**Hand-over after the visit to the toy and hobby retailer**

They want a micro FPV quadcopter with ducted rotors, sold ready to fly. Beginners will fly it round living rooms and sports halls, watching its live video. They expect to sell 100,000 a year.

What they asked for:

- Indoor racing class: 65 mm between diagonally opposite rotor axes.
- Ready to fly, with the antenna up, it fits within 95 x 95 x 70 mm. That is the pocket in their case.
- No more than 35 g with the battery in.
- Five minutes in the air at an average draw of 13 W.
- Bursts of full thrust of at least 1.3 times its weight at 3.7 V, so that a beginner can catch a falling craft.
- Blade tips can't be touched from the side.
- It survives a 2 m drop onto a hard floor. Use is dry and indoors.
- Video at 5.8 GHz and 25 mW, to suit the goggles they already sell. The user changes channel without opening anything.
- The battery is swapped by hand. Propellers and motors are replaced at home without soldering.

It must take the pack they already stock: one lithium-polymer cell, 3.7 V, 300 mAh, 7 g, 26 x 17 x 8 mm. The last 5 mm, where the leads leave at one corner, is only 5 mm thick. Old packs swell to 17.5 x 8.7 mm. The plug has two pins at 2.0 mm pitch.

Cost aim: 18 US dollars ex works for the craft with its battery. Handset and goggles are separate.

Our works is an ordinary consumer-goods factory: sheet-metal presses, a toolroom with milling and turning, plastics moulding, printing, circuit assembly and packing. The usual suppliers are within a day's drive for castings, springs, foam, wire, fasteners, motors, cells and radio modules.

## Design

**Fitting a pack between four air streams**

The class fixes the rotor axes. A 65 mm diagonal puts them on a 46 mm square, 23 mm from the centre along x and y. What I can choose is the rotor's diameter.

At the limit, neighbouring ducts could nearly touch, at about 45 mm across with 39 mm propellers. A bigger disc needs less power, but the stocked pack spoils it. Laid along the centre line, the pack has its corners about 17.6 mm from the nearest rotor axis (14.5 mm across, 10 mm along), so a 39 mm propeller would blow straight onto it. Allow a millimetre for a cage wall and the air has about 16 mm of radius. I take a 32.2 mm bore and a 31 mm propeller, which leaves 0.6 mm at the tips even against the narrowest part of the bore. The pack hangs below the ducts, beside the outflow. The cage's corners are trimmed where they would still reach into it.

With a flared lip each duct is 36.5 mm across, so the craft is 46 + 36.5 = 82.5 mm square. The duct runs from 16.5 to 24.2 mm above the floor and covers the blade tips from the side.

The same ducts shape the flight board. A square board with its sides along x and y could be 19.6 mm across with its corners 0.4 mm clear of the lips. Turned by 45 degrees, with the same clearance, its sides are 27.7 mm: twice the area. Its corners then point between the ducts, where there is room for screws.

**Thrust, and which motor**

I budget 29 g. The motors take 4 x 2.63 = 10.5 g, the pack 6.9 g and the camera with its antenna 2.5 g, which leaves about 9 g for all the rest. Thin mouldings may come out heavy, so I size the lift for 30 g, or 7.5 g a rotor.

Brushless motors would be stronger and last longer. Each needs six switches, so 24 in all, where a brushed motor needs one. At 18 dollars with a camera aboard, brushed wins: a coreless motor 7 mm across and 16 mm long, with the propeller straight on its 0.8 mm shaft.

At 0.58 mN m per ampere, I estimate hover at 0.83 A and about 0.48 mN m for each motor. Full thrust at 3.7 V comes to about 11.6 g at 1.2 A, which is 0.7 mN m, just the motor's rating. Four rotors give 46 g, 1.5 times the weight. By the same estimate a 47,000 rpm winding would fall short of the 1.3 asked, so I buy the 60,000 rpm one. The rotor's 0.11 N of lift is taken inside the motor by a thrust washer on the lower of two bronze bushes.

The propellers have four blades, to get the thrust out of a small disc. They are PA6, which is tough enough for walls. Tip speed at 32,000 rpm is 52 m/s, so the pull at the blade root is only about 1.5 MPa (half the density times the speed squared). The blades are 0.6 mm thick over most of their length, as thin as I expect us to fill. Three flats in the bore crush onto the shaft over nearly 3 mm, and the propeller pulls off by hand. Diagonal pairs turn the same way and neighbours oppose, so the torques cancel and the difference steers yaw.

**One frame, no slides**

Separate arms, ducts and battery tray would mean more tools, more screws and more mass. At 100,000 a year one injection moulding pays. I choose PP over ABS: it is lighter (0.9 against 1.05 g/cm³) and bends where ABS would crack. The tall walls are drafted along z and the openings are formed by steel shutting on steel, so the tool needs no slides.

Duct walls are 0.7 mm at the foot. Three struts, 2 mm wide and 1.3 mm thick, carry each motor socket. The can is pressed down through a closed collar onto a stop. It is gripped on 6.8 mm between four crush ribs and on 6.9 mm at the stop. Below the collar only two legs run down to a rounded foot. The leads leave between them, and the craft stands on the four feet.

The pack slides in from the tail into a bay 17.8 mm wide and 8.9 mm high at its sides, which takes a swollen one. Two bowed floor straps with skids stand 0.5 mm into the space of a fresh pack and press it to the roof, with an estimated 7 N. Friction alone won't hold it: 2 x 7 x 0.3 = 4.2 N, while a 7 g pack stopped at 100 g pulls 6.9 N. So a tongue on the rear strap clicks a barb in behind the pack's shoulder. Its tip turns down for a thumb.

**A canopy that also holds the camera**

A vacuum-formed shell would be lighter and its tool cheaper, but it can't carry ribs, bosses or hooks, so the camera would need its own bracket. I mould the canopy in PP with 0.8 mm walls. Slides form the lens opening and the hole in each side tab. The tabs hook over pegs on the frame. Two screws then go through canopy and board into the frame's posts, 4.3 mm deep. A third screw holds the board's front corner, and two dowels locate it.

Camera and transmitter are bought as one block, looking 10 degrees up because the craft flies nose down. The lens ring presses into a snout. A small ABS cradle stands under the block's two circuit boards and slots onto ribs in the canopy's cheeks. Foam between cradle and flight board, squeezed from 2.5 to 1.7 mm, keeps it pressed home. The camera stays in the canopy when that comes off. The channel button lies under the left vent, within reach of a pin.

**Wires and the order of work**

Each motor's leads climb beside the can, pass a hook on the inner strut and run under the duct to a 1.25 mm pitch socket beneath the board. The camera's lead is 50 mm long and coiled, so it can be plugged in with the canopy lying beside the frame. The power socket hangs mouth down under the tail, where two fingers take it. A thermistor is glued to its back, behind the wires, and a bow in the thermistor's two leads lets the socket be lifted while the pack goes in. Pulling that plug is the hard stop.

The board goes on first, with its front screw. Then the motors go in, each sending its plug ahead through the collar. The canopy follows, already holding camera, cradle and pad. The motor plugs are pushed up from below only once all three screws hold the board. Propellers and pack come last.

**Check against the brief**

- Rotor diagonal: met, 46 x √2 = 65 mm.
- Envelope of 95 x 95 x 70 mm: met, 82.5 mm square and about 59 mm to the top of the bent antenna, or about 66 mm with it straightened.
- Mass: met at 29 g. Thick walls could bring it just over 30 g, still under 35 g.
- Five minutes at 13 W: 0.3 Ah x 3.7 V = 1.11 Wh, or 5.1 minutes. That leaves no reserve for an ageing pack, and a hot plug may cut the flight short; to be tested. If the pack falls short, the buyer has to be asked for one of the same size with more capacity.
- Thrust of 1.3 times the weight: about 1.5 by estimate, to be tested on a stand. The controller allows it for 5 s, then eases each motor back to 1 A.
- Tips guarded from the side: only just, as drawn. In flight they reach about 24.1 mm, and the lips 24.2 mm. Tolerances on motor and press fit can use that up, so the lips must be raised or the propellers set lower.
- 2 m drop: to be tested, above all on struts, pegs and the pack's catch. The 100 g I took for the pack means stopping over 2 m / 100 = 20 mm. A hard floor gives less, so the barb's load is higher, and its strength has to be worked out first.
- Dry indoor use: met, with open vents and no seals.
- Video: met by the bought 5.8 GHz, 25 mW unit. Channel change through the vent: met.
- Stocked pack, swapped by hand: the bay has room for fresh and swollen ones. A swollen pack bends the straps by 1.2 mm, so its insertion force is to be tested.
- Propellers and motors without soldering: met; they press in and plug in.
- Cost: not costed; parts, tools and labour still have to be priced against the 18 dollars. Brushed motors with one switch each, a frame tool without slides and the bought camera block serve it.

The weak spot is the small plugs. Hover takes 2.5 A from the pack, less than the motors' 4 x 0.83 A because they are switched on only part of the time. Full thrust takes 5 A, while a common 2.0 mm plug is good for 2 A. I buy a solid-pin socket sold as 4.5 A, but the pack's own plug is given. The motor plugs are good for a steady 1 A. I therefore rely on firmware to hold the total under 5 A and to stop a blocked rotor within 0.2 s. Contact heating needs testing before release. Since even hover is above the plug's 2 A, a limit on the current can't by itself keep this connection cool. That is why the power socket carries a thermistor. At 55 °C there the controller levels the craft, lets it sink and stops the motors, so as to land before the plug can burn a finger or soften. It does the same if a thermistor lead breaks or shorts, and it won't start again above 45 °C. The pins run hotter than the thermistor: the heating test has to show by how much, and whether 55 °C is low enough. At the brief's 13 W the pack gives 3.5 A, so even a new plug may then end a flight before the five minutes are up. Full thrust is above the socket's 4.5 A as well. The cure is a plug and socket rated for 5 A. Whether the stocked pack can have one is a question for the buyer, and it stays open.

design.py (build123d, millimetres) builds the pieces and their assembly, and ends with product, the parts list, where each made piece names the folder of its shop programs. Its other words: bodies: what moves as one, the first standing still; joins: how the copies of a body hold; joints: a tree, each at 0 in the pose drawn; cables: drawn only; order: each copy with the way it comes from, and how far; show: about six seconds of the product at work; in_place: wound, tied or threaded where it sits; yearly: how many are made in a year; spec: the ratings, loads, sizes and flows of such a product; aside: pushed off its place meanwhile; drives: what moves each axis; balances: it walks, flies, swims or balances. Part 1 of 2:

FILE: design.py
"""POKE FPV: a 65 mm ducted quadcopter with a video camera. The nose points to -y."""

from functools import cache
from math import cos, radians, sin, tan

from build123d import *


ARM = 23  # each rotor's axis from the centre, along x and y
DRAFT = 1
SHUT_DRAFT = 3  # where steel shuts on steel
CORNERS = {"front left": (1, -1), "front right": (-1, -1), "rear right": (-1, 1), "rear left": (1, 1)}
CLOCKWISE, ANTICLOCKWISE = ("front left", "rear right"), ("front right", "rear left")
BLADE_ANGLES = {"front left": 78, "front right": 8, "rear right": 21, "rear left": 77}

# Ducts
DUCT_Z, LIP_Z, DUCT_TOP = 16.5, 23.8, 24.2
DUCT_BORE_R, LIP_R, LIP_W = 16.1, 18.25, 0.7
DUCT_WALL = 0.7  # the least that PP fills
FLARE_Z = 21.4
GUSSET_R, GUSSET_DRAFT = 18.4, 5  # the webs rise to the lips within this cone

# Struts, with the eye and hook for the motor's leads on the inner one
STRUT_W, STRUT_T, STRUT_ROOT_Z, STRUT_BLEND = 2, 1.3, 17.5, 0.7
INNER_STRUT = 240  # degrees from +x, on the rear left duct
EJECTOR_D, EJECTOR_AT, EJECTOR_RISE = 1.6, 14.6, 0.3
KNEE_T, KNEE_L, KNEE_H = 0.8, 1.6, 1.6
EYE_FROM, EYE_TO, EYE_SIDE = 3, 8.6, 2.6
WINDOW_FROM, WINDOW_TO, WINDOW_IN, WINDOW_OUT = 4.9, 7.6, -0.2, 1.8
HOOK_L, HOOK_T, HOOK_Z, HOOK_TIP = 1.2, 0.8, 16, 0

# Motor sockets
SOCKET_R, SOCKET_BORE = 4.35, 6.9  # press fit for the 7 mm can at two heights: at the stop and on the ribs
GRIP_BORE, GRIP_H, GRIP_W, GRIP_ANGLE = 6.8, 2.4, 0.9, 27  # four crush ribs, on which the collar springs oval
COLLAR_Z, COLLAR_TOP, LEAD_IN = 12, 19.1, 0.3
COLLAR_BAND = 0.1  # the collar steps out at the seam where the struts begin
LEG_W, FOOT_R, SOCKET_DRAFT = 5.3, 3.5, 0.7
STOP_Z, FOOT_FLOOR, FOOT_SLOT = 3.2, 1.3, 4.2

# Webs, posts and battery cage
WEB_Z, WEB_T = 20, 1.05  # top of the webs, and the pegs' axis
POST_AT, POST_D, POST_TOP, PILOT_D = 17.7, 3, 23, 1.1
POSTS = [(POST_AT, 0), (-POST_AT, 0), (0, -POST_AT)]
PEG_D, PEG_TIP, PEG_BEVEL = 1.2, 22.4, 0.25
DOWEL_D, DOWEL_TOP, DOWELS = 1.2, 24.4, [(14.4, 0), (-14.4, 0)]  # they locate the board
BAR_Y, BAR_T, BAR_H = 24.7, 0.9, 1.3
BRIDGE_END = 8  # bridges and bar run on into the ducts' walls
RAIL_X, RAIL_Z, RAIL_END = 9.75, 13.5, 13.9
BAY_W, BAY_FLOOR, BAY_ROOF, BAY_FRONT = 17.8, 7.4, 16.3, -13  # a 17 x 8 mm cell slides in from the rear, and may swell to 17.5 x 8.7
BAY_CORNER, BAY_LEAD_IN = 0.6, 0.4
STRAP_T, STRAP_BOW = 0.8, 0.9  # the floor's straps are springs, bowed up to the cell
STRAP_CROWN = BAY_FLOOR + STRAP_BOW
FLOOR_STRAPS = [(-4.2, 3.6), (3.3, 4)]  # y, width
SKID_W, SKID_H, SKID_IN = 3.6, 0.5, 0.1  # a skid on each presses the cell to the roof, with 7 N in all: drawn free, 0.5 into the cell
ROOF_STRAPS = [(-8.8, 2.4), (8.3, 3)]  # y, width
ROOF_GAP = 10  # the rear one is two ledges, between which the mould reaches the tongue
TONGUE_W, TONGUE_T, TONGUE_Z, TONGUE_TIP, RAMP = 5, 1.2, 8.1, 14.6, 25  # its tip turns down, to lead the cell in and to be pressed by a thumb
BARB_H, BARB_LAND, BARB_ANGLE, BARB_PLAY = 0.8, 0.4, 70, 0.2  # it stands this high over the skids and clicks in behind the cell's shoulder
RIB_T, RIB_Z, OUTER_RIB_Z, CELL_STOP_Z = 0.85, 17.5, 19.2, 12  # outside the rails the cross rib ends above the motor plugs' grips

# Canopy
WALL = 0.8
DECK_R, DECK_TOP, DECK_TILT = 48, 30.5, 1
DOME_R, DOME_TOP, DOME_Y, DOME_DRAFT, DOME_BLEND = 9.7, 45.2, 0.4, 5, 3
CHEEK_X, CHEEK_Z, CHEEK_BLEND = 8.4, 35, 3.5
WING = [(5, 29.6), (15.4, 27.1), (23, 24.2)]  # x, z along the top of the side arms
SKIRT_R, SKIRT_Z, SKIRT_DRAFT = 18.65, 24, 3
LENGTH, LENGTH_Y = 47, 0.4
END_Z, END_FROM, END_TO = 23.5, 17.5, 21.5  # the skirt drops at nose and tail
APRON_W, APRON_Z = 7.6, 22.6  # and the end walls run on below it, narrower
TAB_R, TAB_T, TAB_W, TAB_Z, TAB_CORNER_Z, TAB_FROM = 20.4, 0.7, 8.4, 16.8, 17.8, 19.1
LEDGE_Z, LEDGE = 19, 0.45
PEG_HOLE_D = 1.5  # one tab is hooked on its peg, and the other is sprung over by its ledge: 1.4 mm, 5 N, 3 % strain
PEG_HOLE_DROP, PEG_HOLE_CORNER = 0.6, 0.4  # the hole runs on under the peg, so that the bent tab doesn't bind on it
TRACK_W, TRACK_X, TRACK_FLARE = 1.4, 20.4, 6  # a groove inside each tab leads the peg's tip up to the hole
SNOUT_R, SNOUT_BACK, SNOUT_DRAFT, SNOUT_BLEND, SNOUT_BORE = 5.75, 1.7, 3, 1.2, 9.9
RECESS_D, RECESS_FLOOR, RECESS_BLEND, SCREW_HOLE_D = 3.6, 24.7, 0.3, 1.7
BOSS_D = 4.6  # under each recess a boss bears on the board
KEY_X, KEY_Y, KEY_T, KEY_W = 6.65, -3.1, 0.8, 2  # a rib in each cheek stops and keys the camera's cradle
AERIAL_HOLE_D = 1.9
AERIAL_FUNNEL = 0.4  # the hole is countersunk inside, where the dome leads the whip to it
VENT_W, VENTS = 2, [(-4.2, 4.7, 3.8), (0, 7, 2.8), (4.2, 4.7, 3.8)]  # x, y, length
TAIL_HOLE_D, TAIL_HOLE_Y, TAIL_HOLE_STEP = 1, 18, 2.5
PIP_D, PIP_Y, PIP_TOP = 0.8, 3.8, 45.15

# Propellers, from the underside of the hub
PROP_Z, PROP_R, BLADES, PINHOLE_D = 21, 15.5, 4, 0.65
PROP_BORE, PROP_GRIP = 0.88, 0.72  # three flats in the bore crush on the 0.8 mm shaft, which ends at the step under the pinhole
HUB_R, HUB_H, HUB_RIM, HUB_FLAT_R, HUB_CROWN, STEM_R, NECK_R = 3.6, 7, 4.8, 0.9, 3.4, 2.9, 3.45
HUB_BOSS_R, HUB_GROOVE_R, HUB_GROOVE_H, GROOVE_DRAFT = 1.1, 2.2, 5, 0.6
HUB_FOOT_R = HUB_R + 0.08  # over each blade the hub keeps the dome's width, with draft
BLADE_EDGE, BLADE_CAMBER, BLADE_MARGIN, BLADE_CORNER = 0.25, 0.07, 0.2, 0.7
AEROFOIL = [(0.06, 0.5), (0.14, 0.9), (0.27, 1), (0.5, 1), (0.8, 1), (0.92, 0.95), (0.975, 0.6)]  # from the thin tail to the round nose: share of the chord, share of the thickness beyond the edges'
BLADE = [  # radius; trailing edge y, z; leading edge y, z; thickness, which is the least that PA6 fills
    (1.8, -1.6, 0.4, 2.1, 4.3, 0.7),
    (3, -1.6, 0.45, 2.85, 4.35, 0.7),
    (5, -1.6, 0.65, 3.6, 4.35, 0.65),
    (7.5, -1.55, 0.9, 3.9, 4.15, 0.6),
    (10, -1.55, 1.15, 3.55, 3.75, 0.6),
    (12.5, -1.5, 1.35, 2.9, 3.25, 0.6),
    (15.6, -1.5, 1.6, 1.9, 2.65, 0.6),
]

# Coreless motor 716, from its front face; its inside
MOTOR_D, MOTOR_L, CAN_T = 7, 16, 0.3
MOTOR_Z = STOP_Z + MOTOR_L
SHAFT_D, SHAFT_OUT = 0.8, 5
TUBE_D, TUBE_BORE, TUBE_L, NOSE_H = 2.2, 1.7, 11.6, 0.4
BUSH_L, BUSH_BORE = 1.4, 0.86
MAGNET_D, MAGNET_L = 5.3, 9.8
WINDING_D, WINDING_BORE, WINDING_TOP, WINDING_L = 6.2, 5.5, -1, 11.8
DISC_T, COMMUTATOR_D, COMMUTATOR_L = 0.7, 1.4, 1.5
THRUST_D, END_PLAY = 1.6, 0.1  # the propeller lifts the armature until its thrust washer runs on the lower bush
CAP_SUNK, CAP_T = 0.4, 0.9
BRUSH_T, BRUSH_H, BRUSH_L, BRUSH_RISE = 0.1, 0.8, 3, 0.6
BRUSH_X, BRUSH_Y = -2.5, COMMUTATOR_D / 2 - 0.02  # each brush presses on the commutator
LEAD_D, LEAD_U, LEAD_V = 0.55, 1.2, 0.35

# Flight board and its plugs
BOARD_T, BOARD_DIAGONAL, BOARD_HOLE_D, DOWEL_HOLE_D = 0.8, 19.6, 1.7, 1.4
BOARD_TOP = POST_TOP + BOARD_T
EAR_W, EAR_TIP, EAR_R, TAIL_EAR_W = 4.4, 19.2, 1, 6
JACK_X, JACK_Y = 12.4, 3.2
JACK_L, JACK_W, JACK_H, JACK_WALL, JACK_FLOOR = 4.25, 3.2, 4.2, 0.45, 1.2  # Molex PicoBlade 53047-0210
JACK_PITCH, JACK_PIN_D, JACK_HOLE_D, JACK_PIN_OFF, PLUG_OUT = 1.25, 0.4, 0.5, 0.45, 1.2
CAMERA_JACK_X, CAMERA_JACK_Y = -5.4, 4.7
COIL_RISE, COIL_PITCH = 5, 0.8  # the slack of the camera's lead
POWER_X, POWER_Y, POWER_HOLE_D, CORE_D = 1.3, 15, 1, 0.75
RELIEF_Y, RELIEF_D = 10.2, 1.5  # each power wire is threaded through the board before it reaches its pad
RADIO_PAD, WIRE_HOLE_D = (10, 7.3), 0.6
THERMISTOR_W, THERMISTOR_L, THERMISTOR_H, THERMISTOR_Y = 2, 1.4, 1.8, 23  # it sits on the power socket's back, behind the wires
THERMISTOR_PADS = [(0.8, 17.6), (-0.8, 17.6)]

# Battery, lead and JST PH plug
CELL_W, CELL_L, CELL_T, TAPE_L, TAPE_T = 17, 26, 8, 5, 5
CELL_Z = BAY_ROOF - CELL_T / 2
TAB_X, TAB_PITCH = -5.3, 1.7  # the leads leave at one corner
WIRE_D, WIRE_BEND = 1.3, 3  # 22 AWG, UL 3302
PIGTAIL_Z, LOOP_STAGGER = 19.6, 1.5
PH_PITCH, PH_W, PH_H, PH_L, PH_WALL, PH_FLOOR, PH_OUT = 2, 5.9, 4.5, 6, 0.5, 1.4, 2.25
PH_Y, PH_Z = 21.5, 16.2  # the socket hangs mouth down under the tail, below the ducts, where two fingers take it

# Camera with transmitter: z runs back from the lens's front, y is up
LENS_Y, LENS_Z, LENS_TILT = -13.4, 34.2, 10
RING_D, RING_L, RING_BORE, RING_SUNK, RING_BEVEL = 10, 2.8, 8.2, 0.5, 0.3
GLASS_D, GLASS_T, PUPIL_D = 7.4, 1.2, 2.2
BAFFLE_D, INNER_BAFFLE_D, BAFFLE_STEP = 5.6, 3.6, 0.4  # the rings seen through the glass
BARREL_D, BARREL_L = 7, 7.5  # M7 x 0.35 lens
HOLDER_D, HOLDER_FROM, HOLDER_BASE, HOLDER_W = 8.2, 4, 6.8, 9
CAMERA_W, CAMERA_LOW, CAMERA_HIGH, CAMERA_PCB = 12.4, 5, 6.5, 0.8
SENSOR_AT, SENDER_AT, PIN_X, PIN_PITCH = 9.2, 12.4, 5.2, 1.27
CONTROLS_Y, LAMP_PITCH = 5, 1.3
BUTTON_X, BUTTON_BACK = -4.2, 2  # its plunger points at the left vent, where a pin presses it
COAX_D, COAX_FROM, COAX_UP, COAX_BEND = 1.5, 3.5, 13.7, 3
AERIAL_STEM, AERIAL_LEAN, AERIAL_TURN = 10.3, 40, 1  # the whip is bent back, and a little to the left
AERIAL_CAP_AT, AERIAL_CAP_LEAN, AERIAL_CAP_TURN = 1, 62, 7
AERIAL_CAP_D, AERIAL_CAP_TIP_D, AERIAL_CAP_L, AERIAL_CAP_DEPTH = 3.4, 2.9, 9, 7.6
AERIAL_CAP_BORE = 1.3  # the soft cap stretches over the whip
PAD_W, PAD_L, PAD_R, PAD_Y = 12, 6, 1, -3.6
PAD_T, PAD_FITTED = 2.5, 1.7  # the foam is drawn at its free thickness; the canopy's screws squeeze it by a third
CRADLE_T, CRADLE_RIB_X, JAW_L, JAW_H, CRADLE_PLAY = 1.2, 3, 5, 4.4, 0.15
JAW_SLOT = KEY_T - 0.08  # a light press on the ribs: the cradle stays in the lifted canopy, and pulls out to free the camera
CRADLE_Z = BOARD_TOP + PAD_FITTED

# Screws: TAPPING 1.4x6, which form their own thread in the posts and lock in it
SCREW_D, SCREW_L, SCREW_HEAD_D, SCREW_HEAD_H = 1.4, 6, 2.7, 1.16

ON_FLOOR = (Align.CENTER, Align.CENTER, Align.MIN)
HANGING = (Align.CENTER, Align.CENTER, Align.MAX)
DUCT_AXES = [(sx * ARM, sy * ARM) for sx, sy in CORNERS.values()]
LENS_PLANE = Plane(origin=(0, LENS_Y, LENS_Z), x_dir=(-1, 0, 0), z_dir=(0, cos(radians(LENS_TILT)), -sin(radians(LENS_TILT))))


def lean(height, angle=DRAFT):
    return height * tan(radians(angle))


def turned(points):
    """A solid of revolution about z through (radius, z) points."""
    with BuildPart() as solid:
        with BuildSketch(Plane.XZ):
            Polygon(*points, align=None)
        revolve(axis=Axis.Z)
    return solid.part


def wedge(plane, middle, width, top, bottom, reach, angle=DRAFT):
    """A wall that narrows downward, `reach` to both sides of the plane."""
    half, foot = width / 2, width / 2 - lean(top - bottom, angle)
    with BuildPart() as wall:
        with BuildSketch(plane):
            Polygon((middle - foot, bottom), (middle + foot, bottom), (middle + half, top), (middle - half, top), align=None)
        extrude(amount=reach, both=True)
    return wall.part


def on_each_duct(solid):
    """Four copies of what is drawn about the rear left rotor's axis, mirrored to each corner."""
    rear_left = solid.moved(Pos(ARM, ARM))
    rear = [rear_left, rear_left.mirror(Plane.YZ)]
    return rear + [s.mirror(Plane.XZ) for s in rear]


# ---------------------------------------------------------------- frame

def strut_line(rise=0):
    """The struts' underside, as (radius, z): they slope down from the socket to the duct."""
    return [(0, STRUT_ROOT_Z + rise), (SOCKET_R + 0.2, STRUT_ROOT_Z + rise), (DUCT_BORE_R - 0.5, DUCT_Z + rise), (DUCT_BORE_R + 0.3, DUCT_Z + rise)]


@cache
def duct_core():
    """The room within a duct's wall, above the struts' underside."""
    return turned(strut_line() + [(DUCT_BORE_R + 0.4, FLARE_Z + 0.6), (LIP_R - LIP_W + 0.1, LIP_Z), (LIP_R - LIP_W + 0.1, DUCT_TOP + 1), (0, DUCT_TOP + 1)])


def leg_band():
    return wedge(Plane.XZ, 0, LEG_W + 2 * lean(COLLAR_Z / 2), COLLAR_Z, -1, SOCKET_R + 1)


@cache
def socket_room():
    """The room for the motor and its leads; x runs along the inner strut."""
    bore = SOCKET_BORE / 2
    middle = bore + lean(COLLAR_Z - STOP_Z, SOCKET_DRAFT)
    mouth = middle + lean(COLLAR_TOP - COLLAR_Z)
    with BuildPart() as rib:
        with BuildSketch(Plane.XZ):
            Polygon((GRIP_BORE / 2, COLLAR_Z), (SOCKET_R, COLLAR_Z), (SOCKET_R, COLLAR_Z + GRIP_H + 3), (GRIP_BORE / 2, COLLAR_Z + GRIP_H), align=None)
        extrude(amount=GRIP_W / 2, both=True)
    with BuildPart() as room:
        add(turned([(0, STOP_Z), (bore, STOP_Z), (middle, COLLAR_Z), (0, COLLAR_Z)]))
        with BuildSketch(Plane.YZ) as slot:
            with Locations((0, FOOT_FLOOR)):
                Rectangle(FOOT_SLOT, STOP_Z - FOOT_FLOOR, align=(Align.CENTER, Align.MIN))
            fillet(slot.vertices().group_by(Axis.Y)[0], 1.5)
        extrude(amount=bore, both=True)
        add(leg_band(), mode=Mode.INTERSECT)
        add(turned([(0, COLLAR_Z), (middle, COLLAR_Z), (mouth, COLLAR_TOP - LEAD_IN), (mouth + LEAD_IN / 2, COLLAR_TOP), (0, COLLAR_TOP)]))
        with Locations(*[Rot(Z=turn + side * GRIP_ANGLE) for turn in (0, 180) for side in (1, -1)]):
            add(rib.part, mode=Mode.SUBTRACT)
    return room.part


@cache
def eye_window():
    with BuildPart() as window:
        with Locations((WINDOW_FROM, WINDOW_IN, HOOK_Z)):
            Box(WINDOW_TO - WINDOW_FROM, WINDOW_OUT - WINDOW_IN, COLLAR_TOP - HOOK_Z, align=Align.MIN)
    return window.part


def socket():
    """A closed collar, and two legs that meet in a round foot."""
    low_r, band_r = SOCKET_R - lean(STRUT_ROOT_Z, SOCKET_DRAFT), SOCKET_R + COLLAR_BAND
    with BuildPart() as cup:
        with BuildSketch(Plane.XZ) as profile:
            Polygon((0, 0), (low_r, 0), (SOCKET_R, STRUT_ROOT_Z), (band_r, STRUT_ROOT_Z), (band_r - lean(COLLAR_TOP - STRUT_ROOT_Z), COLLAR_TOP), (0, COLLAR_TOP), align=None)
            fillet(profile.vertices().group_by(Axis.Y)[0].sort_by(Axis.X)[-1], FOOT_R)
        revolve(axis=Axis.Z)
        with BuildPart(mode=Mode.INTERSECT):
            add(leg_band())
            with Locations((0, 0, COLLAR_Z)):
                Cylinder(SOCKET_R + 1, COLLAR_TOP, align=ON_FLOOR)
    return cup.part


def struts():
    with BuildPart() as spider:
        with BuildSketch() as plan:
            with PolarLocations(0, 3):
                Rectangle(DUCT_BORE_R + 1, STRUT_W, align=(Align.MIN, Align.CENTER))
            with Locations((EYE_FROM, 0)):
                Rectangle(EYE_TO - EYE_FROM, EYE_SIDE, align=Align.MIN)
            fillet(plan.vertices().sort_by_distance((EYE_TO, EYE_SIDE, 0))[0], 0.8)
            roots = SOCKET_R - 0.1, DUCT_BORE_R + 0.1
            Circle(roots[0])
            with BuildSketch():
                Circle(DUCT_BORE_R + 2)
                Circle(roots[1], mode=Mode.SUBTRACT)
            fillet(plan.vertices().filter_by(lambda v: any(abs(Vector(v).length - r) < 0.01 for r in roots)), STRUT_BLEND)
        extrude(amount=COLLAR_TOP)
        add(turned(strut_line() + strut_line(STRUT_T)[::-1]), mode=Mode.INTERSECT)
        with Locations((0, 0, DUCT_Z + STRUT_T / 2)):
            with PolarLocations(EJECTOR_AT, 3):
                Cylinder(EJECTOR_D / 2, STRUT_T / 2 + EJECTOR_RISE, align=ON_FLOOR)  # level pads for the ejector pins
        with BuildPart(mode=Mode.PRIVATE) as knee:
            with BuildSketch(Plane.XZ):
                root, top = SOCKET_R - 0.2, STRUT_ROOT_Z + 0.2
                Polygon((root, top - KNEE_H), (SOCKET_R + 0.2, top - KNEE_H), (root + KNEE_L, top - 0.4), (root + KNEE_L, top), (root, top), align=None)
            extrude(amount=KNEE_T / 2, both=True)
        with PolarLocations(0, 2, 120, 240):
            add(knee.part)
        with BuildSketch(Plane.YZ.offset(WINDOW_TO - HOOK_L - 0.1)):  # the hook under the eye
            Polygon((HOOK_TIP, HOOK_Z - HOOK_T), (EYE_SIDE - 0.05, HOOK_Z - HOOK_T), (EYE_SIDE - 0.05, STRUT_ROOT_Z + 0.2), (WINDOW_OUT, STRUT_ROOT_Z + 0.2),
                    (WINDOW_OUT, HOOK_Z), (HOOK_TIP, HOOK_Z), align=None)
        extrude(amount=HOOK_L)
        add(eye_window(), mode=Mode.SUBTRACT)
    return spider.part


@cache
def duct():
    """The rear left duct about its axis, with struts and socket."""
    inner, outer = DUCT_BORE_R + lean(FLARE_Z - DUCT_Z), DUCT_BORE_R + DUCT_WALL
    waist = (outer + lean(FLARE_Z - DUCT_Z, 2), FLARE_Z)
    with BuildPart() as ring:
        with BuildSketch(Plane.XZ):
            with BuildLine():
                wall = Polyline(waist, (outer, DUCT_Z), (DUCT_BORE_R, DUCT_Z), (inner, FLARE_Z))
                TangentArc((inner, FLARE_Z), (LIP_R - LIP_W, DUCT_TOP), tangent=wall % 1)
                Line((LIP_R - LIP_W, DUCT_TOP), (LIP_R - 0.35, DUCT_TOP))
                RadiusArc((LIP_R - 0.35, DUCT_TOP), (LIP_R, LIP_Z), 0.45)
                Line((LIP_R, LIP_Z), (LIP_R - 0.1, LIP_Z - 0.25))
                TangentArc(waist, (LIP_R - 0.1, LIP_Z - 0.25), tangent=-(wall % 0))
            make_face()
        revolve(axis=Axis.Z)
        with Locations(Rot(Z=INNER_STRUT)):
            add(struts())
            add(socket())
            add(socket_room(), mode=Mode.SUBTRACT)
    return ring.part


@cache
def web_room():
    """The room above the webs, between the ducts."""
    with BuildPart() as room:
        add(wedge(Plane.YZ, 0, 2 * ARM, LIP_Z + 1, WEB_Z, ARM + 2, SHUT_DRAFT))
        add(wedge(Plane.XZ, 0, 2 * ARM + 2, LIP_Z + 1, WEB_Z, ARM + 2, SHUT_DRAFT), mode=Mode.INTERSECT)
        with Locations(*[(x, y, WEB_Z - 1) for x, y in DUCT_AXES]):
            Cone(GUSSET_R + lean(LIP_Z - WEB_Z + 1, GUSSET_DRAFT), GUSSET_R - lean(2, GUSSET_DRAFT), LIP_Z - WEB_Z + 3, align=ON_FLOOR, mode=Mode.SUBTRACT)
    return room.part


def strap_band(y, width, face):
    """A slice across the cage that is `width` wide at the height `face`."""
    return wedge(Plane.YZ, y, width + 2 * lean(WEB_Z - face, SHUT_DRAFT), WEB_Z, BAY_FLOOR - 2 * STRAP_T, RAIL_X + 1, SHUT_DRAFT)


def stirrup(half, floor, corner):
    """The cage's outline across y: drafted sides, `half` from the middle at the webs' top, and a floor that is bowed up."""
    foot = half - lean(WEB_Z - floor)
    with BuildSketch() as outline:
        with BuildLine():
            ThreePointArc((-foot, floor), (0, floor + STRAP_BOW), (foot, floor))
            Polyline((foot, floor), (half + lean(1), WEB_Z + 1), (-half - lean(1), WEB_Z + 1), (-foot, floor))
        make_face()
        fillet(outline.vertices().group_by(Axis.Y)[0], corner)
    return outline.sketch


def floor_room(y, width):
    """The room above one of the floor's straps. It flares to the rear, which leads the cell in."""
    half = BAY_W / 2 + lean(WEB_Z - BAY_FLOOR)
    rear = Plane((0, y + width / 2 - lean(BAY_FLOOR, SHUT_DRAFT), 0), x_dir=(1, 0, 0), z_dir=(0, -1, lean(1, SHUT_DRAFT)))
    with BuildPart() as room:
        with BuildSketch(Plane.XZ):
            add(stirrup(half, BAY_FLOOR, BAY_CORNER))
        extrude(amount=RAIL_END, both=True)
        for ahead, grow in ((2 * BAY_LEAD_IN, -BAY_LEAD_IN / 4), (-BAY_LEAD_IN, 1.5 * BAY_LEAD_IN)):
            with BuildSketch(rear.offset(ahead)):
                add(stirrup(half + grow, BAY_FLOOR - grow, BAY_CORNER + grow))
        loft()
        add(strap_band(y, width, BAY_FLOOR), mode=Mode.INTERSECT)
    return room.part


def floor_strap(y, width):
    with BuildPart() as strap:
        with BuildSketch(Plane.XZ):
            add(stirrup(RAIL_X + WEB_T / 2, BAY_FLOOR - STRAP_T, BAY_CORNER + STRAP_T / 2))
        extrude(amount=RAIL_END, both=True)
        add(strap_band(y, width, BAY_FLOOR), mode=Mode.INTERSECT)
    return strap.part


def roof_room(y, width):
    """The room above one of the roof's straps."""
    with BuildPart() as room:
        add(wedge(Plane.XZ, 0, BAY_W + 2 * lean(WEB_Z - BAY_FLOOR), WEB_Z, BAY_ROOF + STRAP_T, RAIL_END))
        add(strap_band(y, width, BAY_ROOF), mode=Mode.INTERSECT)
    return room.part


def roof_strap(y, width):
    with BuildPart() as strap:
        add(wedge(Plane.XZ, 0, 2 * RAIL_X + WEB_T, WEB_Z, BAY_ROOF, RAIL_END))
        add(strap_band(y, width, BAY_ROOF), mode=Mode.INTERSECT)
        chamfer(strap.faces().sort_by(Axis.Z)[0].edges().sort_by(Axis.Y)[-1], BAY_LEAD_IN)
    return strap.part


def skid(y, width):
    """Its ramp lies along the strap's lead-in, and lifts the cell."""
    top, front, rear = STRAP_CROWN + SKID_H, y - width / 2 + SKID_IN, y + width / 2 - SKID_IN
    side = [(front, TONGUE_Z - STRAP_T / 2), (rear, TONGUE_Z - STRAP_T / 2), (rear, TONGUE_Z - 0.05), (rear - lean(top - TONGUE_Z, 90 - RAMP), top), (front + SKID_H, top), (front, TONGUE_Z)]
    with BuildPart() as pad:
        with BuildSketch(Plane.YZ):
            Polygon(*side, align=None)
        extrude(amount=SKID_W / 2, both=True)
    return pad.part


def tongue_line():
    """The tongue's upper side as (y, z): root, the barb's foot, crest and end of its land, the ramp's middle and the tip."""
    top, shoulder = STRAP_CROWN + SKID_H + BARB_H, BAY_FRONT + CELL_L - TAPE_L
    crest = shoulder + BARB_PLAY + lean(BARB_H, 90 - BARB_ANGLE)
    foot, land = crest - lean(top - TONGUE_Z, 90 - BARB_ANGLE), crest + BARB_LAND
    return [(FLOOR_STRAPS[1][0], TONGUE_Z), (foot, TONGUE_Z), (crest, top), (land, top), (land + lean(top - TONGUE_Z, 90 - RAMP), TONGUE_Z), (TONGUE_TIP, top - lean(TONGUE_TIP - land, RAMP))]


def tongue():
    """The cell's catch. It rides on the rear strap, so its barb follows a thin or a swollen cell."""
    root, foot, crest, land, knee, tip = tongue_line()
    with BuildPart() as catch:
        with BuildSketch(Plane.YZ):
            Polygon(*[(y, z - TONGUE_T) for y, z in (root, knee, tip)], tip, land, crest, foot, root, align=None)
        extrude(amount=TONGUE_W / 2, both=True)
    return catch.part


def rail(side):
    """One side wall of the cage, bevelled at the mouth."""
    with BuildPart() as wall:
        add(wedge(Plane.XZ, side * RAIL_X, WEB_T + 2 * lean(LIP_Z - WEB_Z), LIP_Z, RAIL_Z, RAIL_END))
        chamfer(wall.faces().sort_by(Axis.Y)[-1].edges().sort_by(lambda e: side * e.center().X)[0], BAY_LEAD_IN)
    return wall.part


def webs():
    """Bridges between the ducts, and the battery cage."""
    root, outflow = WEB_T + 2 * lean(LIP_Z - WEB_Z), DUCT_BORE_R + 0.1
    with BuildPart() as web:
        for side in (1, -1):
            add(wedge(Plane.XZ, side * POST_AT, root, LIP_Z, DUCT_Z, BRIDGE_END))
            add(rail(side))
        add(wedge(Plane.YZ, -POST_AT, root, LIP_Z, DUCT_Z, BRIDGE_END))
        add(wedge(Plane.YZ, BAY_FRONT - WEB_T / 2, root, LIP_Z, CELL_STOP_Z, RAIL_X))
        add(wedge(Plane.YZ, 0, RIB_T, WEB_Z, RIB_Z, RAIL_X))
        add(web_room(), mode=Mode.SUBTRACT)
        for strap in FLOOR_STRAPS:
            add(floor_strap(*strap))
            add(floor_room(*strap), mode=Mode.SUBTRACT)
            add(skid(*strap))
        for strap in ROOF_STRAPS:
            add(roof_strap(*strap))
            add(roof_room(*strap), mode=Mode.SUBTRACT)
        with Locations((0, ROOF_STRAPS[1][0], BAY_ROOF)):
            Box(ROOF_GAP, ROOF_STRAPS[1][1] + 1, 2 * STRAP_T + 1, mode=Mode.SUBTRACT)
        add(tongue())
        with Locations((0, BAR_Y, LIP_Z)):
            Box(2 * BRIDGE_END, BAR_T, BAR_H, align=HANGING)
        with Locations(*DUCT_AXES):
            add(duct_core(), mode=Mode.SUBTRACT)
            add(turned([(0, DUCT_Z), (outflow, DUCT_Z), (outflow + lean(DUCT_Z), 0), (0, 0)]), mode=Mode.SUBTRACT)  # the cage's corners keep out of the ducts' air
    return web.part


def outer_rib():
    """From the rail to the post, between two motor sockets. It bears the board and carries its dowel."""
    half, pin = RIB_T / 2 + lean(POST_TOP - WEB_Z) / 2, DOWEL_D / 2
    side = [(half - lean(WEB_Z - OUTER_RIB_Z), OUTER_RIB_Z), (half, WEB_Z), (half - lean(POST_TOP - WEB_Z), POST_TOP)]
    with BuildPart() as rib:
        with BuildSketch(Plane.YZ.offset(RAIL_X)):
            Polygon(*side, *[(-y, z) for y, z in side[::-1]], align=None)
        extrude(amount=POST_AT - RAIL_X)
        with Locations(DOWELS[0]):
            add(turned([(0, OUTER_RIB_Z), (pin, OUTER_RIB_Z), (pin + lean(POST_TOP - WEB_Z), WEB_Z), (pin, POST_TOP), (pin, DOWEL_TOP - LEAD_IN), (pin - LEAD_IN, DOWEL_TOP), (0, DOWEL_TOP)]))
    return rib.part


def peg():
    with BuildPart() as pin:
        with Locations(Location((POST_AT, 0, WEB_Z), (0, 90, 0))):
            Cylinder(PEG_D / 2, PEG_TIP - POST_AT, align=ON_FLOOR)
        chamfer(pin.faces().sort_by(Axis.X)[-1].edges(), PEG_BEVEL)
    return pin.part


@cache
def make_frame():
    radius = POST_D / 2
    with BuildPart() as frame:
        add(webs())
        add(on_each_duct(duct()))
        with Locations(*POSTS):
            add(turned([(0, DUCT_Z), (radius - lean(WEB_Z - DUCT_Z), DUCT_Z), (radius, WEB_Z), (radius - lean(POST_TOP - WEB_Z), POST_TOP), (0, POST_TOP)]))
        with PolarLocations(0, 2):
            add(outer_rib())
            add(peg())
        with Locations(*[(x, y, POST_TOP) for x, y in POSTS]):
            CounterSinkHole(PILOT_D / 2, PILOT_D / 2 + 0.2, POST_TOP - DUCT_Z + 1, 90)
    return frame.part


# ---------------------------------------------------------------- canopy

def hood(wall):
    """Deck, dome, cheeks and snout, `wall` inside the outer skin."""
    upright = Plane(origin=(0, DOME_Y, DOME_TOP - DOME_R), x_dir=(0, cos(radians(DECK_TILT)), -sin(radians(DECK_TILT))), z_dir=(1, 0, 0))
    radius, crown = DOME_R - wall, DECK_TOP - upright.origin.Z
    touch = (radius * cos(radians(DOME_DRAFT)), radius * sin(radians(DOME_DRAFT)))
    with BuildPart() as skin:
        with BuildSketch(upright) as profile:
            with BuildLine():
                RadiusArc((0, radius), touch, radius)
                Polyline(touch, (touch[0] + lean(touch[1] + DOME_R, DOME_DRAFT), -DOME_R), (0, -DOME_R), (0, radius))
            make_face()
            with BuildLine():
                deck = CenterArc((0, crown - DECK_R), DECK_R - wall, 50, 40)
                Polyline(deck @ 1, (0, -30), ((deck @ 0).X, -30), deck @ 0)
            make_face()
            fillet(profile.vertices().sort_by_distance((DOME_R, crown - 1, 0))[0], DOME_BLEND + wall)
        revolve(axis=Axis(upright.origin, upright.y_dir))
        with BuildPart(mode=Mode.PRIVATE) as cheek:
            with BuildSketch(Plane.XZ) as side:
                with BuildLine():
                    wing = ThreePointArc(*[(x, z - wall * 1.05) for x, z in WING])
                    Polyline(wing @ 1, (WING[-1][0], DOME_TOP + 1), (WING[0][0], DOME_TOP + 1), wing @ 0)
                make_face()
                slope = lambda z: CHEEK_X - wall + lean(CHEEK_Z - z, DOME_DRAFT)
                Polygon((0, SKIRT_Z), (slope(SKIRT_Z), SKIRT_Z), (slope(DOME_TOP + 2), DOME_TOP + 2), (0, DOME_TOP + 2), align=None, mode=Mode.SUBTRACT)
                fillet(side.vertices().sort_by_distance((CHEEK_X, WING[0][1] - 1, 0))[0], CHEEK_BLEND + wall)
            extrude(amount=ARM / 2, both=True)
        with BuildPart():
            with BuildSketch(LENS_PLANE.offset(SNOUT_BACK + wall)):
                with BuildLine():
                    r = SNOUT_R - wall * 0.9
                    x, y = r * cos(radians(SNOUT_DRAFT)), r * sin(radians(SNOUT_DRAFT))
                    foot = x + lean(y + 10, SNOUT_DRAFT)
                    ThreePointArc((x, y), (0, r), (-x, y))
                    Polyline((-x, y), (-foot, -10), (foot, -10), (x, y))
                make_face()
            extrude(amount=9)
        if not wall:
            front = LENS_PLANE.offset(SNOUT_BACK)
            fillet(skin.edges(Select.NEW).filter_by(lambda e: front.to_local_coords(e.center()).Z > 0.2), SNOUT_BLEND)
        add([cheek.part, cheek.part.mirror(Plane.YZ)], mode=Mode.SUBTRACT)
    return skin.part


def screw_boss():
    with BuildPart() as boss:
        with Locations((0, 0, BOARD_TOP)):
            Cone(BOSS_D / 2, BOSS_D / 2 + lean(4, SKIRT_DRAFT), 4, align=ON_FLOOR)
    return boss.part


def screw_recess():
    with BuildPart() as recess:
        with Locations((0, 0, RECESS_FLOOR)):
            Cone(RECESS_D / 2 - lean(2, SKIRT_DRAFT), RECESS_D / 2 + lean(2, SKIRT_DRAFT), 4, align=ON_FLOOR)
        fillet(recess.edges().group_by(Axis.Z)[0], RECESS_BLEND)
    return recess.part


@cache
def canopy_body(wall=0):
    """The canopy as a solid that runs down past its rim; with a wall, the room inside it."""
    low, high = TAB_Z - 2 - wall, DOME_TOP + 1
    tab = lambda z: TAB_R - min(wall, TAB_T) + lean(SKIRT_Z - z)
    end = lambda z: LENGTH / 2 - wall + lean(END_Z - z, SKIRT_DRAFT)
    skirt = lambda z: SKIRT_R + wall + lean(z - SKIRT_Z, SKIRT_DRAFT)
    ledge = [(tab(low), low)] if wall else [(tab(low) + LEDGE, low), (tab(LEDGE_Z) + LEDGE, LEDGE_Z), (tab(LEDGE_Z + 0.3), LEDGE_Z + 0.3)]
    with BuildPart() as body:
        add(hood(wall))
        with Locations((0, LENGTH_Y)):
            add(turned([(0, low), (end(low), low), (end(high), high), (0, high)]), mode=Mode.INTERSECT)
        with BuildPart(mode=Mode.SUBTRACT):
            add(turned(ledge + [(tab(high), high), (LENGTH, high), (LENGTH, low)]))
            Box(2 * LENGTH, ARM, 2 * high, mode=Mode.INTERSECT)
        with Locations(*DUCT_AXES):
            add(turned([(0, low - 1), (skirt(low - 1), low - 1), (skirt(DECK_TOP + 3), DECK_TOP + 3), (0, DECK_TOP + 3)]), mode=Mode.SUBTRACT)
        with Locations(*POSTS[:2]):
            add(screw_boss() if wall else screw_recess(), mode=Mode.SUBTRACT)
    return body.part


@cache
def canopy_rim():
    """All that lies under the canopy's rim, and round its tabs, aprons and bosses."""
    with BuildPart() as below:
        with BuildSketch(Plane.YZ):
            Polygon((-LENGTH, 0), (LENGTH, 0), (LENGTH, END_Z), (END_TO, END_Z), (END_FROM, SKIRT_Z), (-END_FROM, SKIRT_Z), (-END_TO, END_Z), (-LENGTH, END_Z), align=None)
        extrude(amount=LENGTH, both=True)
        with BuildPart(mode=Mode.SUBTRACT):
            with BuildSketch(Plane.YZ):
                with BuildLine():
                    corner = TAB_W / 2 - lean(SKIRT_Z - TAB_CORNER_Z, SHUT_DRAFT)
                    ThreePointArc((-corner, TAB_CORNER_Z), (0, TAB_Z), (corner, TAB_CORNER_Z))
                    Polyline((corner, TAB_CORNER_Z), (TAB_W / 2, SKIRT_Z), (-TAB_W / 2, SKIRT_Z), (-corner, TAB_CORNER_Z))
                make_face()
            extrude(amount=ARM, both=True)
            add(turned([(0, 0), (TAB_R - TAB_T + lean(SKIRT_Z), 0), (TAB_R - TAB_T - lean(1), SKIRT_Z + 1), (0, SKIRT_Z + 1)]), mode=Mode.SUBTRACT)
        with BuildPart(mode=Mode.SUBTRACT):
            add(wedge(Plane.XZ, 0, APRON_W, SKIRT_Z, APRON_Z, LENGTH, SHUT_DRAFT))
            with Locations((0, LENGTH_Y)):
                add(turned([(0, 0), *[(LENGTH / 2 - WALL + lean(END_Z - z, SKIRT_DRAFT), z) for z in (0, DOME_TOP)], (0, DOME_TOP)]), mode=Mode.SUBTRACT)
        with Locations(*POSTS[:2]):
            add(screw_boss(), mode=Mode.SUBTRACT)
    return below.part


@cache
def canopy_holes():
    """Antenna hole, vents, tail holes and screw holes, drawn along z."""
    with BuildPart() as pins:
        with BuildSketch(Plane.XY.offset(END_Z)):
            with Locations((0, DOME_Y)):
                Circle(AERIAL_HOLE_D / 2)
            for x, y, length in VENTS:
                with Locations((x, y)):
                    SlotOverall(length, VENT_W, rotation=90)
            with Locations((0, TAIL_HOLE_Y)):
                Circle(TAIL_HOLE_D / 2)
                with PolarLocations(TAIL_HOLE_STEP, 4):
                    Circle(TAIL_HOLE_D / 2)
            with Locations(*POSTS[:2]):
                Circle(SCREW_HOLE_D / 2)
        extrude(amount=DOME_TOP + 1 - END_Z)
        with Locations((0, DOME_Y, DOME_TOP - WALL + AERIAL_FUNNEL)):
            Cone(AERIAL_HOLE_D / 2 + 4 * AERIAL_FUNNEL, AERIAL_HOLE_D / 2, 3 * AERIAL_FUNNEL, align=HANGING)
    return pins.part


def lens_hole(reach):
    """The lens's seat in the snout, and the way out from it along -y."""
    with BuildPart() as hole:
        with BuildSketch(LENS_PLANE.offset(SNOUT_BACK + WALL)):
            Circle(SNOUT_BORE / 2)
        with BuildSketch(LENS_PLANE.offset(SNOUT_BACK)) as mouth:
            with Locations((0, -lean(WALL, LENS_TILT) / 2 - 0.01)):  # relieved below for the slide
                Ellipse(SNOUT_BORE / 2 + 0.01, SNOUT_BORE / 2 + lean(WALL, LENS_TILT) / 2 + 0.01)
        loft()
        extrude(mouth.sketch, amount=reach, dir=(0, -1, 0))
    return hole.part


def peg_hole(side, reach):
    with BuildPart() as hole:
        with BuildSketch(Plane.YZ.offset(side * TAB_FROM)) as eye:
            with Locations((0, WEB_Z)):
                Circle(PEG_HOLE_D / 2)
                Rectangle(PEG_HOLE_D, PEG_HOLE_D / 2 + PEG_HOLE_DROP, align=(Align.CENTER, Align.MAX))
            fillet(eye.vertices().group_by(Axis.Y)[0], PEG_HOLE_CORNER)
        extrude(amount=side * reach)
    return hole.part


def peg_tracks():
    """The groove inside each tab, from its foot up to the hole."""
    low, high = TAB_Z - 1, WEB_Z - PEG_HOLE_DROP
    with BuildPart() as tracks:
        with BuildSketch(Plane.XZ):
            Polygon((TAB_FROM, low), (TRACK_X + lean(high - low, TRACK_FLARE), low), (TRACK_X, high), (TAB_FROM, high), align=None)
        extrude(amount=TRACK_W / 2, both=True)
        mirror(about=Plane.YZ)
    return tracks.part


@cache
def cheek_ribs():
    foot, high = CRADLE_Z + CRADLE_T, DOME_TOP - CRADLE_Z - CRADLE_T
    with BuildPart() as ribs:
        with BuildSketch(Plane.XZ.offset(-KEY_Y)):
            Polygon((KEY_X, foot), (KEY_X + KEY_W, foot), (KEY_X + KEY_W + lean(high, 45), DOME_TOP), (KEY_X - lean(high, 0.6), DOME_TOP), align=None)
        extrude(amount=KEY_T, both=True)
        add(wedge(Plane.YZ, KEY_Y, KEY_T + 2 * lean(high, 0.6), DOME_TOP, foot, LENGTH, 0.6), mode=Mode.INTERSECT)
        mirror(about=Plane.YZ)
        add(canopy_body(WALL), mode=Mode.INTERSECT)
    return ribs.part


@cache
def canopy_room():
    with BuildPart() as room:
        add(canopy_body(WALL))
        add(cheek_ribs(), mode=Mode.SUBTRACT)
        add(peg_tracks())
    return room.part


def pip():
    """What is left of the gate."""
    with BuildPart() as stub:
        with Locations((0, PIP_Y, PIP_TOP)):
            Cylinder(PIP_D / 2, 1, align=HANGING)
    return stub.part


@cache
def make_canopy():
    with BuildPart() as canopy:
        add(canopy_body())
        add(canopy_room(), mode=Mode.SUBTRACT)
        add(canopy_rim(), mode=Mode.SUBTRACT)
        add(canopy_holes(), mode=Mode.SUBTRACT)
        add([lens_hole(3), peg_hole(1, 3), peg_hole(-1, 3)], mode=Mode.SUBTRACT)
        add(pip())
    return canopy.part


# ---------------------------------------------------------------- propellers

def camber_points(row):
    """Trailing edge, middle and leading edge of a blade's section, and the normal to its chord."""
    _, ty, tz, ly, lz, _ = row
    tail, nose = Vector(ty, tz), Vector(ly, lz)
    up = Vector(tz - lz, ly - ty)
    return tail, (tail + nose) / 2 + up * BLADE_CAMBER, nose, up.normalized()


@cache
def blade():
    with BuildPart() as wing:
        for row in BLADE:
            tail, middle, nose, up = camber_points(row)
            camber, swell = Edge.make_three_point_arc(tail, middle, nose), row[5] / up.Y - BLADE_EDGE
            upper, lower = ([camber @ s + Vector(0, side * (BLADE_EDGE + swell * share) / 2) for s, share in [(0, 0), *AEROFOIL, (1, 0)]] for side in (1, -1))
            with BuildSketch(Plane.YZ.offset(row[0])):
                with BuildLine():
                    Spline(*lower)
                    Line(lower[-1], upper[-1])
                    Spline(*upper[::-1])
                    Line(upper[0], lower[0])
                make_face()
        loft()
        with BuildSketch(Plane.XY.offset(-1)) as tip:
            end, (_, tail_y, _, nose_y, _, _) = PROP_R - 0.06, BLADE[-1]
            Polygon((0, tail_y - 1), (end, tail_y - 0.06), (end, nose_y + 0.15), (0, nose_y + 6), align=None)
            fillet(tip.vertices().group_by(Axis.X)[-1], BLADE_CORNER)
        extrude(amount=HUB_H, mode=Mode.INTERSECT)
    return wing.part

@cache
def above_blade():
    """The room over a blade's camber line, a little wider than the blade."""
    with BuildPart() as room:
        for row in BLADE:
            tail, middle, nose, _ = camber_points(row)
            line = Edge.make_three_point_arc(tail, middle, nose)
            tail, nose = tail - (line % 0) * BLADE_MARGIN, nose + (line % 1) * BLADE_MARGIN
            with BuildSketch(Plane.YZ.offset(row[0])):
                with BuildLine():
                    ThreePointArc(tail, middle, nose)
                    top = HUB_RIM + 0.3
                    Polyline(nose, (nose.X + lean(top - nose.Y, SHUT_DRAFT), top), (tail.X - lean(top - tail.Y, SHUT_DRAFT), top), tail)
                make_face()
        loft()
    return room.part


def hub(foot_r, neck_r=HUB_R):
    """The dome, on a stem with these radii at its two ends."""
    with BuildPart() as boss:
        with BuildSketch(Plane.XZ):
            with BuildLine():
                Polyline((HUB_FLAT_R, HUB_H), (0, HUB_H), (0, HUB_RIM), (HUB_R, HUB_RIM))
                RadiusArc((HUB_FLAT_R, HUB_H), (HUB_R, HUB_RIM), HUB_CROWN)
            make_face()
            Polygon((0, 0), (foot_r, 0), (neck_r, HUB_RIM), (0, HUB_RIM), align=None)
        revolve(axis=Axis.Z)
    return boss.part


def hub_hollow():
    """The bore with its flats and lead-in, the pinhole, and the groove that cores the hub out."""
    pinhole, slant = PINHOLE_D / 2, lean(HUB_GROOVE_H, GROOVE_DRAFT)
    with BuildPart() as hollow:
        with BuildSketch():
            Circle(PROP_BORE / 2)
            RegularPolygon(PROP_GRIP / 2, 3, major_radius=False, mode=Mode.INTERSECT)
        extrude(amount=MOTOR_Z + SHAFT_OUT - PROP_Z)
        add(turned([(0, 0), (pinhole + 0.3, 0), (pinhole, 0.3), (pinhole, HUB_H), (0, HUB_H)]))
        add(turned([(HUB_BOSS_R, 0), (HUB_GROOVE_R, 0), (HUB_GROOVE_R - slant, HUB_GROOVE_H), (HUB_BOSS_R + slant, HUB_GROOVE_H)]))
    return hollow.part


@cache
def make_propeller_ccw():
    with BuildPart() as root:
        add(above_blade())
        add(turned([(0, 0), (HUB_FOOT_R, 0), (HUB_R, HUB_RIM), (0, HUB_RIM)]), mode=Mode.INTERSECT)
        add(blade())
    with BuildPart() as propeller:
        add(hub(STEM_R, NECK_R))
        with PolarLocations(0, BLADES):
            add(root.part)
        add(hub_hollow(), mode=Mode.SUBTRACT)
    return propeller.part


@cache
def make_propeller_cw():
    with BuildPart() as propeller:
        add(make_propeller_ccw())
        mirror(about=Plane.XZ, mode=Mode.REPLACE)
    return propeller.part


# ---------------------------------------------------------------- motors (bought)

CAN_BORE = MOTOR_D - 2 * CAN_T
CAP_TOP = CAP_SUNK + CAP_T - MOTOR_L
DISC_Z = WINDING_TOP - WINDING_L


def tube(outer, bore, bottom, top):
    return turned([(bore / 2, bottom), (outer / 2, bottom), (outer / 2, top), (bore / 2, top)])


def make_motor_can():
    with BuildPart() as can:
        Cylinder(MOTOR_D / 2, MOTOR_L, align=HANGING)
        fillet(can.edges().group_by(Axis.Z)[-1], 0.4)
        with Locations((0, 0, -CAN_T)):
            Cylinder(CAN_BORE / 2, MOTOR_L, align=HANGING, mode=Mode.SUBTRACT)
        Hole(TUBE_D / 2)
    return can.part


def make_motor_tube():
    return tube(TUBE_D, TUBE_BORE, -TUBE_L, NOSE_H)


def make_motor_bush():
    return tube(TUBE_BORE, BUSH_BORE, 0, BUSH_L)


def make_motor_magnet():
    return tube(MAGNET_D, TUBE_D, -TUBE_L, MAGNET_L - TUBE_L)


def make_motor_cap():
    """The end cap, with a post for each brush."""
    with BuildPart() as cap:
        with Locations((0, 0, CAP_TOP)):
            Cylinder(CAN_BORE / 2, CAP_T, align=HANGING)
            with PolarLocations(0, 2):
                with Locations((BRUSH_X, BRUSH_Y + BRUSH_T)):
                    Box(0.8, 0.6, BRUSH_H + BRUSH_RISE, align=Align.MIN)
    return cap.part


def make_motor_brush():
    with BuildPart() as brush:
        with Locations((BRUSH_X, BRUSH_Y, CAP_TOP + BRUSH_RISE)):
            Box(BRUSH_L, BRUSH_T, BRUSH_H, align=Align.MIN)
    return brush.part


def make_motor_cap_ccw():
    """The anticlockwise motor has its brushes the other way round, so that they trail."""
    with BuildPart() as cap:
        add(make_motor_cap())
        mirror(about=Plane.XZ, mode=Mode.REPLACE)
    return cap.part


def make_motor_brush_ccw():
    with BuildPart() as brush:
        add(make_motor_brush())
        mirror(about=Plane.XZ, mode=Mode.REPLACE)
    return brush.part


def make_motor_shaft():
    with BuildPart() as shaft:
        with Locations((0, 0, SHAFT_OUT)):
            Cylinder(SHAFT_D / 2, SHAFT_OUT - CAP_TOP - 0.03, align=HANGING)
        chamfer(shaft.edges().filter_by(GeomType.CIRCLE), 0.1)
    return shaft.part


def make_motor_winding():
    return tube(WINDING_D, WINDING_BORE, DISC_Z, WINDING_TOP)


def make_motor_commutator():
    bore, neck, rim = SHAFT_D / 2, COMMUTATOR_D / 2, WINDING_BORE / 2
    return turned([(bore, DISC_Z - COMMUTATOR_L), (neck, DISC_Z - COMMUTATOR_L), (neck, DISC_Z), (rim, DISC_Z), (rim, DISC_Z + DISC_T), (bore, DISC_Z + DISC_T)])


def make_motor_thrust_washer():
    return tube(THRUST_D, SHAFT_D, DISC_Z + DISC_T, -TUBE_L - END_PLAY)


# ---------------------------------------------------------------- flight board and plugs

JACK_PINS = {name: [(sx * (JACK_X + JACK_PIN_OFF), sy * JACK_Y + sx * k * JACK_PITCH / 2) for k in (1, -1)] for name, (sx, sy) in CORNERS.items()}
CAMERA_PINS = [(CAMERA_JACK_X + k * JACK_PITCH / 2, CAMERA_JACK_Y + JACK_PIN_OFF) for k in (1, -1)]
POWER_PADS, RELIEF_HOLES = ([(POWER_X, y), (-POWER_X, y)] for y in (POWER_Y, RELIEF_Y))


def board_outline():
    """A square on its corner, with an ear at each corner."""
    with BuildSketch() as outline:
        RegularPolygon(BOARD_DIAGONAL, 4)
        Rectangle(2 * (EAR_TIP - EAR_R), 2 * (EAR_TIP - EAR_R), mode=Mode.INTERSECT)
        Rectangle(2 * EAR_TIP, EAR_W)
        Rectangle(EAR_W, 2 * EAR_TIP)
        Rectangle(TAIL_EAR_W, EAR_TIP, align=(Align.CENTER, Align.MIN))
        fillet(outline.vertices(), EAR_R)
    return outline.sketch


def make_flight_board():
    with BuildPart() as board:
        extrude(board_outline(), amount=BOARD_T)
        for places, size in ((POSTS, BOARD_HOLE_D), (DOWELS, DOWEL_HOLE_D), (sum(JACK_PINS.values(), CAMERA_PINS), JACK_HOLE_D),
                             (POWER_PADS, POWER_HOLE_D), (RELIEF_HOLES, RELIEF_D), ([RADIO_PAD, *THERMISTOR_PADS], WIRE_HOLE_D)):
            with Locations(*places):
                Hole(size / 2)
    return board.part


def jack_pins():
    return Locations((JACK_PIN_OFF, JACK_PITCH / 2), (JACK_PIN_OFF, -JACK_PITCH / 2))


def make_motor_jack():
    """It hangs from z = 0; the slot in its wall takes the plug's key."""
    with BuildPart() as jack:
        Box(JACK_W, JACK_L, JACK_H, align=HANGING)
        with Locations((0, 0, -JACK_FLOOR)):
            Box(JACK_W - 2 * JACK_WALL, JACK_L - 2 * JACK_WALL, JACK_H, align=HANGING, mode=Mode.SUBTRACT)
            with Locations((-JACK_W / 2, 0)):
                Box(JACK_W / 2, 1.1, JACK_H, align=HANGING, mode=Mode.SUBTRACT)
        with Locations((0, 0, BOARD_T + 1)):
            with jack_pins():
                Cylinder(JACK_PIN_D / 2, BOARD_T + JACK_H, align=HANGING)
    return jack.part


def make_motor_plug():
    depth = JACK_H - JACK_FLOOR
    with BuildPart() as plug:
        with Locations((0, 0, -JACK_FLOOR)):
            Box(JACK_W - 2 * JACK_WALL + 0.02, JACK_L - 2 * JACK_WALL + 0.02, depth + PLUG_OUT, align=HANGING)
        chamfer(plug.edges().group_by(Axis.Z)[-1], 0.2)
        with Locations((-JACK_W / 2 + JACK_WALL, 0, -JACK_FLOOR - 0.6)):
            Box(2 * JACK_WALL, 0.9, depth, align=HANGING)
        with Locations((0, 0, -JACK_H - PLUG_OUT)):
            Box(JACK_W, JACK_L, PLUG_OUT - 0.3, align=ON_FLOOR)
        with Locations((0, 0, -JACK_FLOOR)):
            with jack_pins():
                Cylinder(JACK_PIN_D / 2, depth - 0.5, align=HANGING, mode=Mode.SUBTRACT)
    return plug.part


def power_wire(side):
    """From its pad over to the relief hole, down through the board, back under the tail and down into the socket."""
    x, end = side * POWER_X, Vector(side * PH_PITCH / 2, PH_Y, PH_Z - 0.8)
    pad, hole = Vector(x, POWER_Y, BOARD_TOP), Vector(x, RELIEF_Y, BOARD_TOP)
    with BuildPart() as wire:
        with BuildLine():
            TangentArc(pad, hole, tangent=(0, 0, 1))
            FilletPolyline(hole, (x, RELIEF_Y, PIGTAIL_Z), (end.X, PH_Y, PIGTAIL_Z), end, radius=WIRE_BEND)
        with BuildSketch(Plane(pad)):
            Circle(WIRE_D / 2)
        sweep()
        with Locations(pad):
            Cylinder(CORE_D / 2, BOARD_T + 0.5, align=HANGING)
    return wire.part


def make_red_power_wire():
    return power_wire(1)


def make_black_power_wire():
    return power_wire(-1)


def pair_of_rods(size, start, depth, pitch=PH_PITCH):
    with BuildPart() as rods:
        with BuildSketch(Plane.XZ.offset(-start)):
            with GridLocations(pitch, 0, 2, 1):
                Circle(size / 2)
        extrude(amount=-depth)
    return rods.part


BEHIND = (Align.CENTER, Align.MIN, Align.CENTER)


def make_power_socket():
    """JST PH 2.0, open to +y."""
    with BuildPart() as housing:
        Box(PH_W, PH_L, PH_H, align=BEHIND)
        with Locations((0, PH_FLOOR, 0)):
            Box(PH_W - 2 * PH_WALL, PH_L, PH_H - 2 * PH_WALL, align=BEHIND, mode=Mode.SUBTRACT)
        with Locations((0, PH_FLOOR + 1, -PH_H / 2)):
            Box(1.2, PH_L, PH_H / 2, align=BEHIND, mode=Mode.SUBTRACT)
        add(pair_of_rods(0.5, PH_FLOOR, 3.4))
        add(pair_of_rods(WIRE_D, 0, 0.8), mode=Mode.SUBTRACT)
    return housing.part


def make_plug_thermistor():
    with BuildPart() as bead:
        Box(THERMISTOR_W, THERMISTOR_L, THERMISTOR_H, align=ON_FLOOR)
        fillet(bead.edges().filter_by(Axis.Z), 0.5)
    return bead.part


# ---------------------------------------------------------------- battery (bought)

def make_battery_cell():
    with BuildPart() as cell:
        Box(CELL_W, CELL_L - TAPE_L, CELL_T, align=BEHIND)
        fillet(cell.edges().filter_by(Axis.Y), 1.6)
        fillet(cell.faces().sort_by(Axis.Y)[0].edges(), 0.8)
    return cell.part


def make_battery_tape():
    """The tabs and the protection board, under polyimide tape."""
    with BuildPart() as tape:
        with Locations((0, CELL_L - TAPE_L, 0)):
            Box(CELL_W - 0.4, TAPE_L, TAPE_T, align=BEHIND)
        fillet(tape.edges().filter_by(Axis.Y), 1.6)
        fillet(tape.faces().sort_by(Axis.Y)[-1].edges(), 1)
        with Locations((TAB_X, 0, 0)):
            add(pair_of_rods(WIRE_D, CELL_L - TAPE_L, TAPE_L, TAB_PITCH), mode=Mode.SUBTRACT)
    return tape.part


def battery_lead(side):
    """From the cell's corner, down and round in a loop, and up into the plug."""
    start = Vector(TAB_X + side * TAB_PITCH / 2, CELL_L, 0)
    end = Vector(side * PH_PITCH / 2, PH_Y - BAY_FRONT, PH_Z - PH_L - PH_OUT - CELL_Z)
    drop = Vector(start.X, CELL_L + WIRE_BEND + LOOP_STAGGER * (1 - side) / 2, end.Z)
    with BuildPart() as lead:
        with BuildLine():
            FilletPolyline(start - Vector(0, TAPE_L, 0), (drop.X, drop.Y, 0), drop, radius=WIRE_BEND)
            TangentArc(drop, end, tangent=(0, 0, -1))
            Line(end, end + Vector(0, 0, PH_OUT))
        with BuildSketch(Plane(start - Vector(0, TAPE_L, 0), z_dir=(0, 1, 0))):
            Circle(WIRE_D / 2)
        sweep()
    return lead.part


def make_battery_red_lead():
    return battery_lead(1)


def make_battery_black_lead():
    return battery_lead(-1)


def make_battery_plug():
    with BuildPart() as plug:
        with Locations((0, PH_FLOOR, 0)):
            Box(PH_W - 2 * PH_WALL + 0.02, PH_L + PH_OUT - PH_FLOOR, PH_H - 2 * PH_WALL + 0.02, align=BEHIND)
        chamfer(plug.edges().group_by(Axis.Y)[0], 0.3)
        with Locations((0, PH_FLOOR + 1.2, -PH_H / 2 + PH_WALL)):
            Box(1, PH_L - PH_FLOOR, 2 * PH_WALL, align=BEHIND)  # key
        with Locations((0, PH_L + PH_OUT - 1, 0)):
            Box(PH_W, 1, PH_H, align=BEHIND)
        add(pair_of_rods(0.5, PH_FLOOR, 3.8), mode=Mode.SUBTRACT)
        add(pair_of_rods(WIRE_D, PH_L, PH_OUT), mode=Mode.SUBTRACT)
    return plug.part


# ---------------------------------------------------------------- camera with transmitter (bought), cradle and pad

GLASS_SEAT = RING_SUNK + 0.6


def make_lens_barrel():
    ring, glass = RING_D / 2, GLASS_D / 2
    with BuildPart() as barrel:
        add(turned([(RING_BORE / 2, 0), (ring - RING_BEVEL, 0), (ring, RING_BEVEL), (ring, RING_L), (BARREL_D / 2, RING_L + 0.5), (BARREL_D / 2, BARREL_L), (PUPIL_D / 2, BARREL_L),
                    (PUPIL_D / 2, GLASS_SEAT + 3 * BAFFLE_STEP), (INNER_BAFFLE_D / 2, GLASS_SEAT + 2 * BAFFLE_STEP), (INNER_BAFFLE_D / 2, GLASS_SEAT + BAFFLE_STEP),
                    (BAFFLE_D / 2, GLASS_SEAT + BAFFLE_STEP), (BAFFLE_D / 2, GLASS_SEAT), (glass, GLASS_SEAT), (glass, RING_SUNK), (RING_BORE / 2 - 0.2, RING_SUNK)]))
    return barrel.part
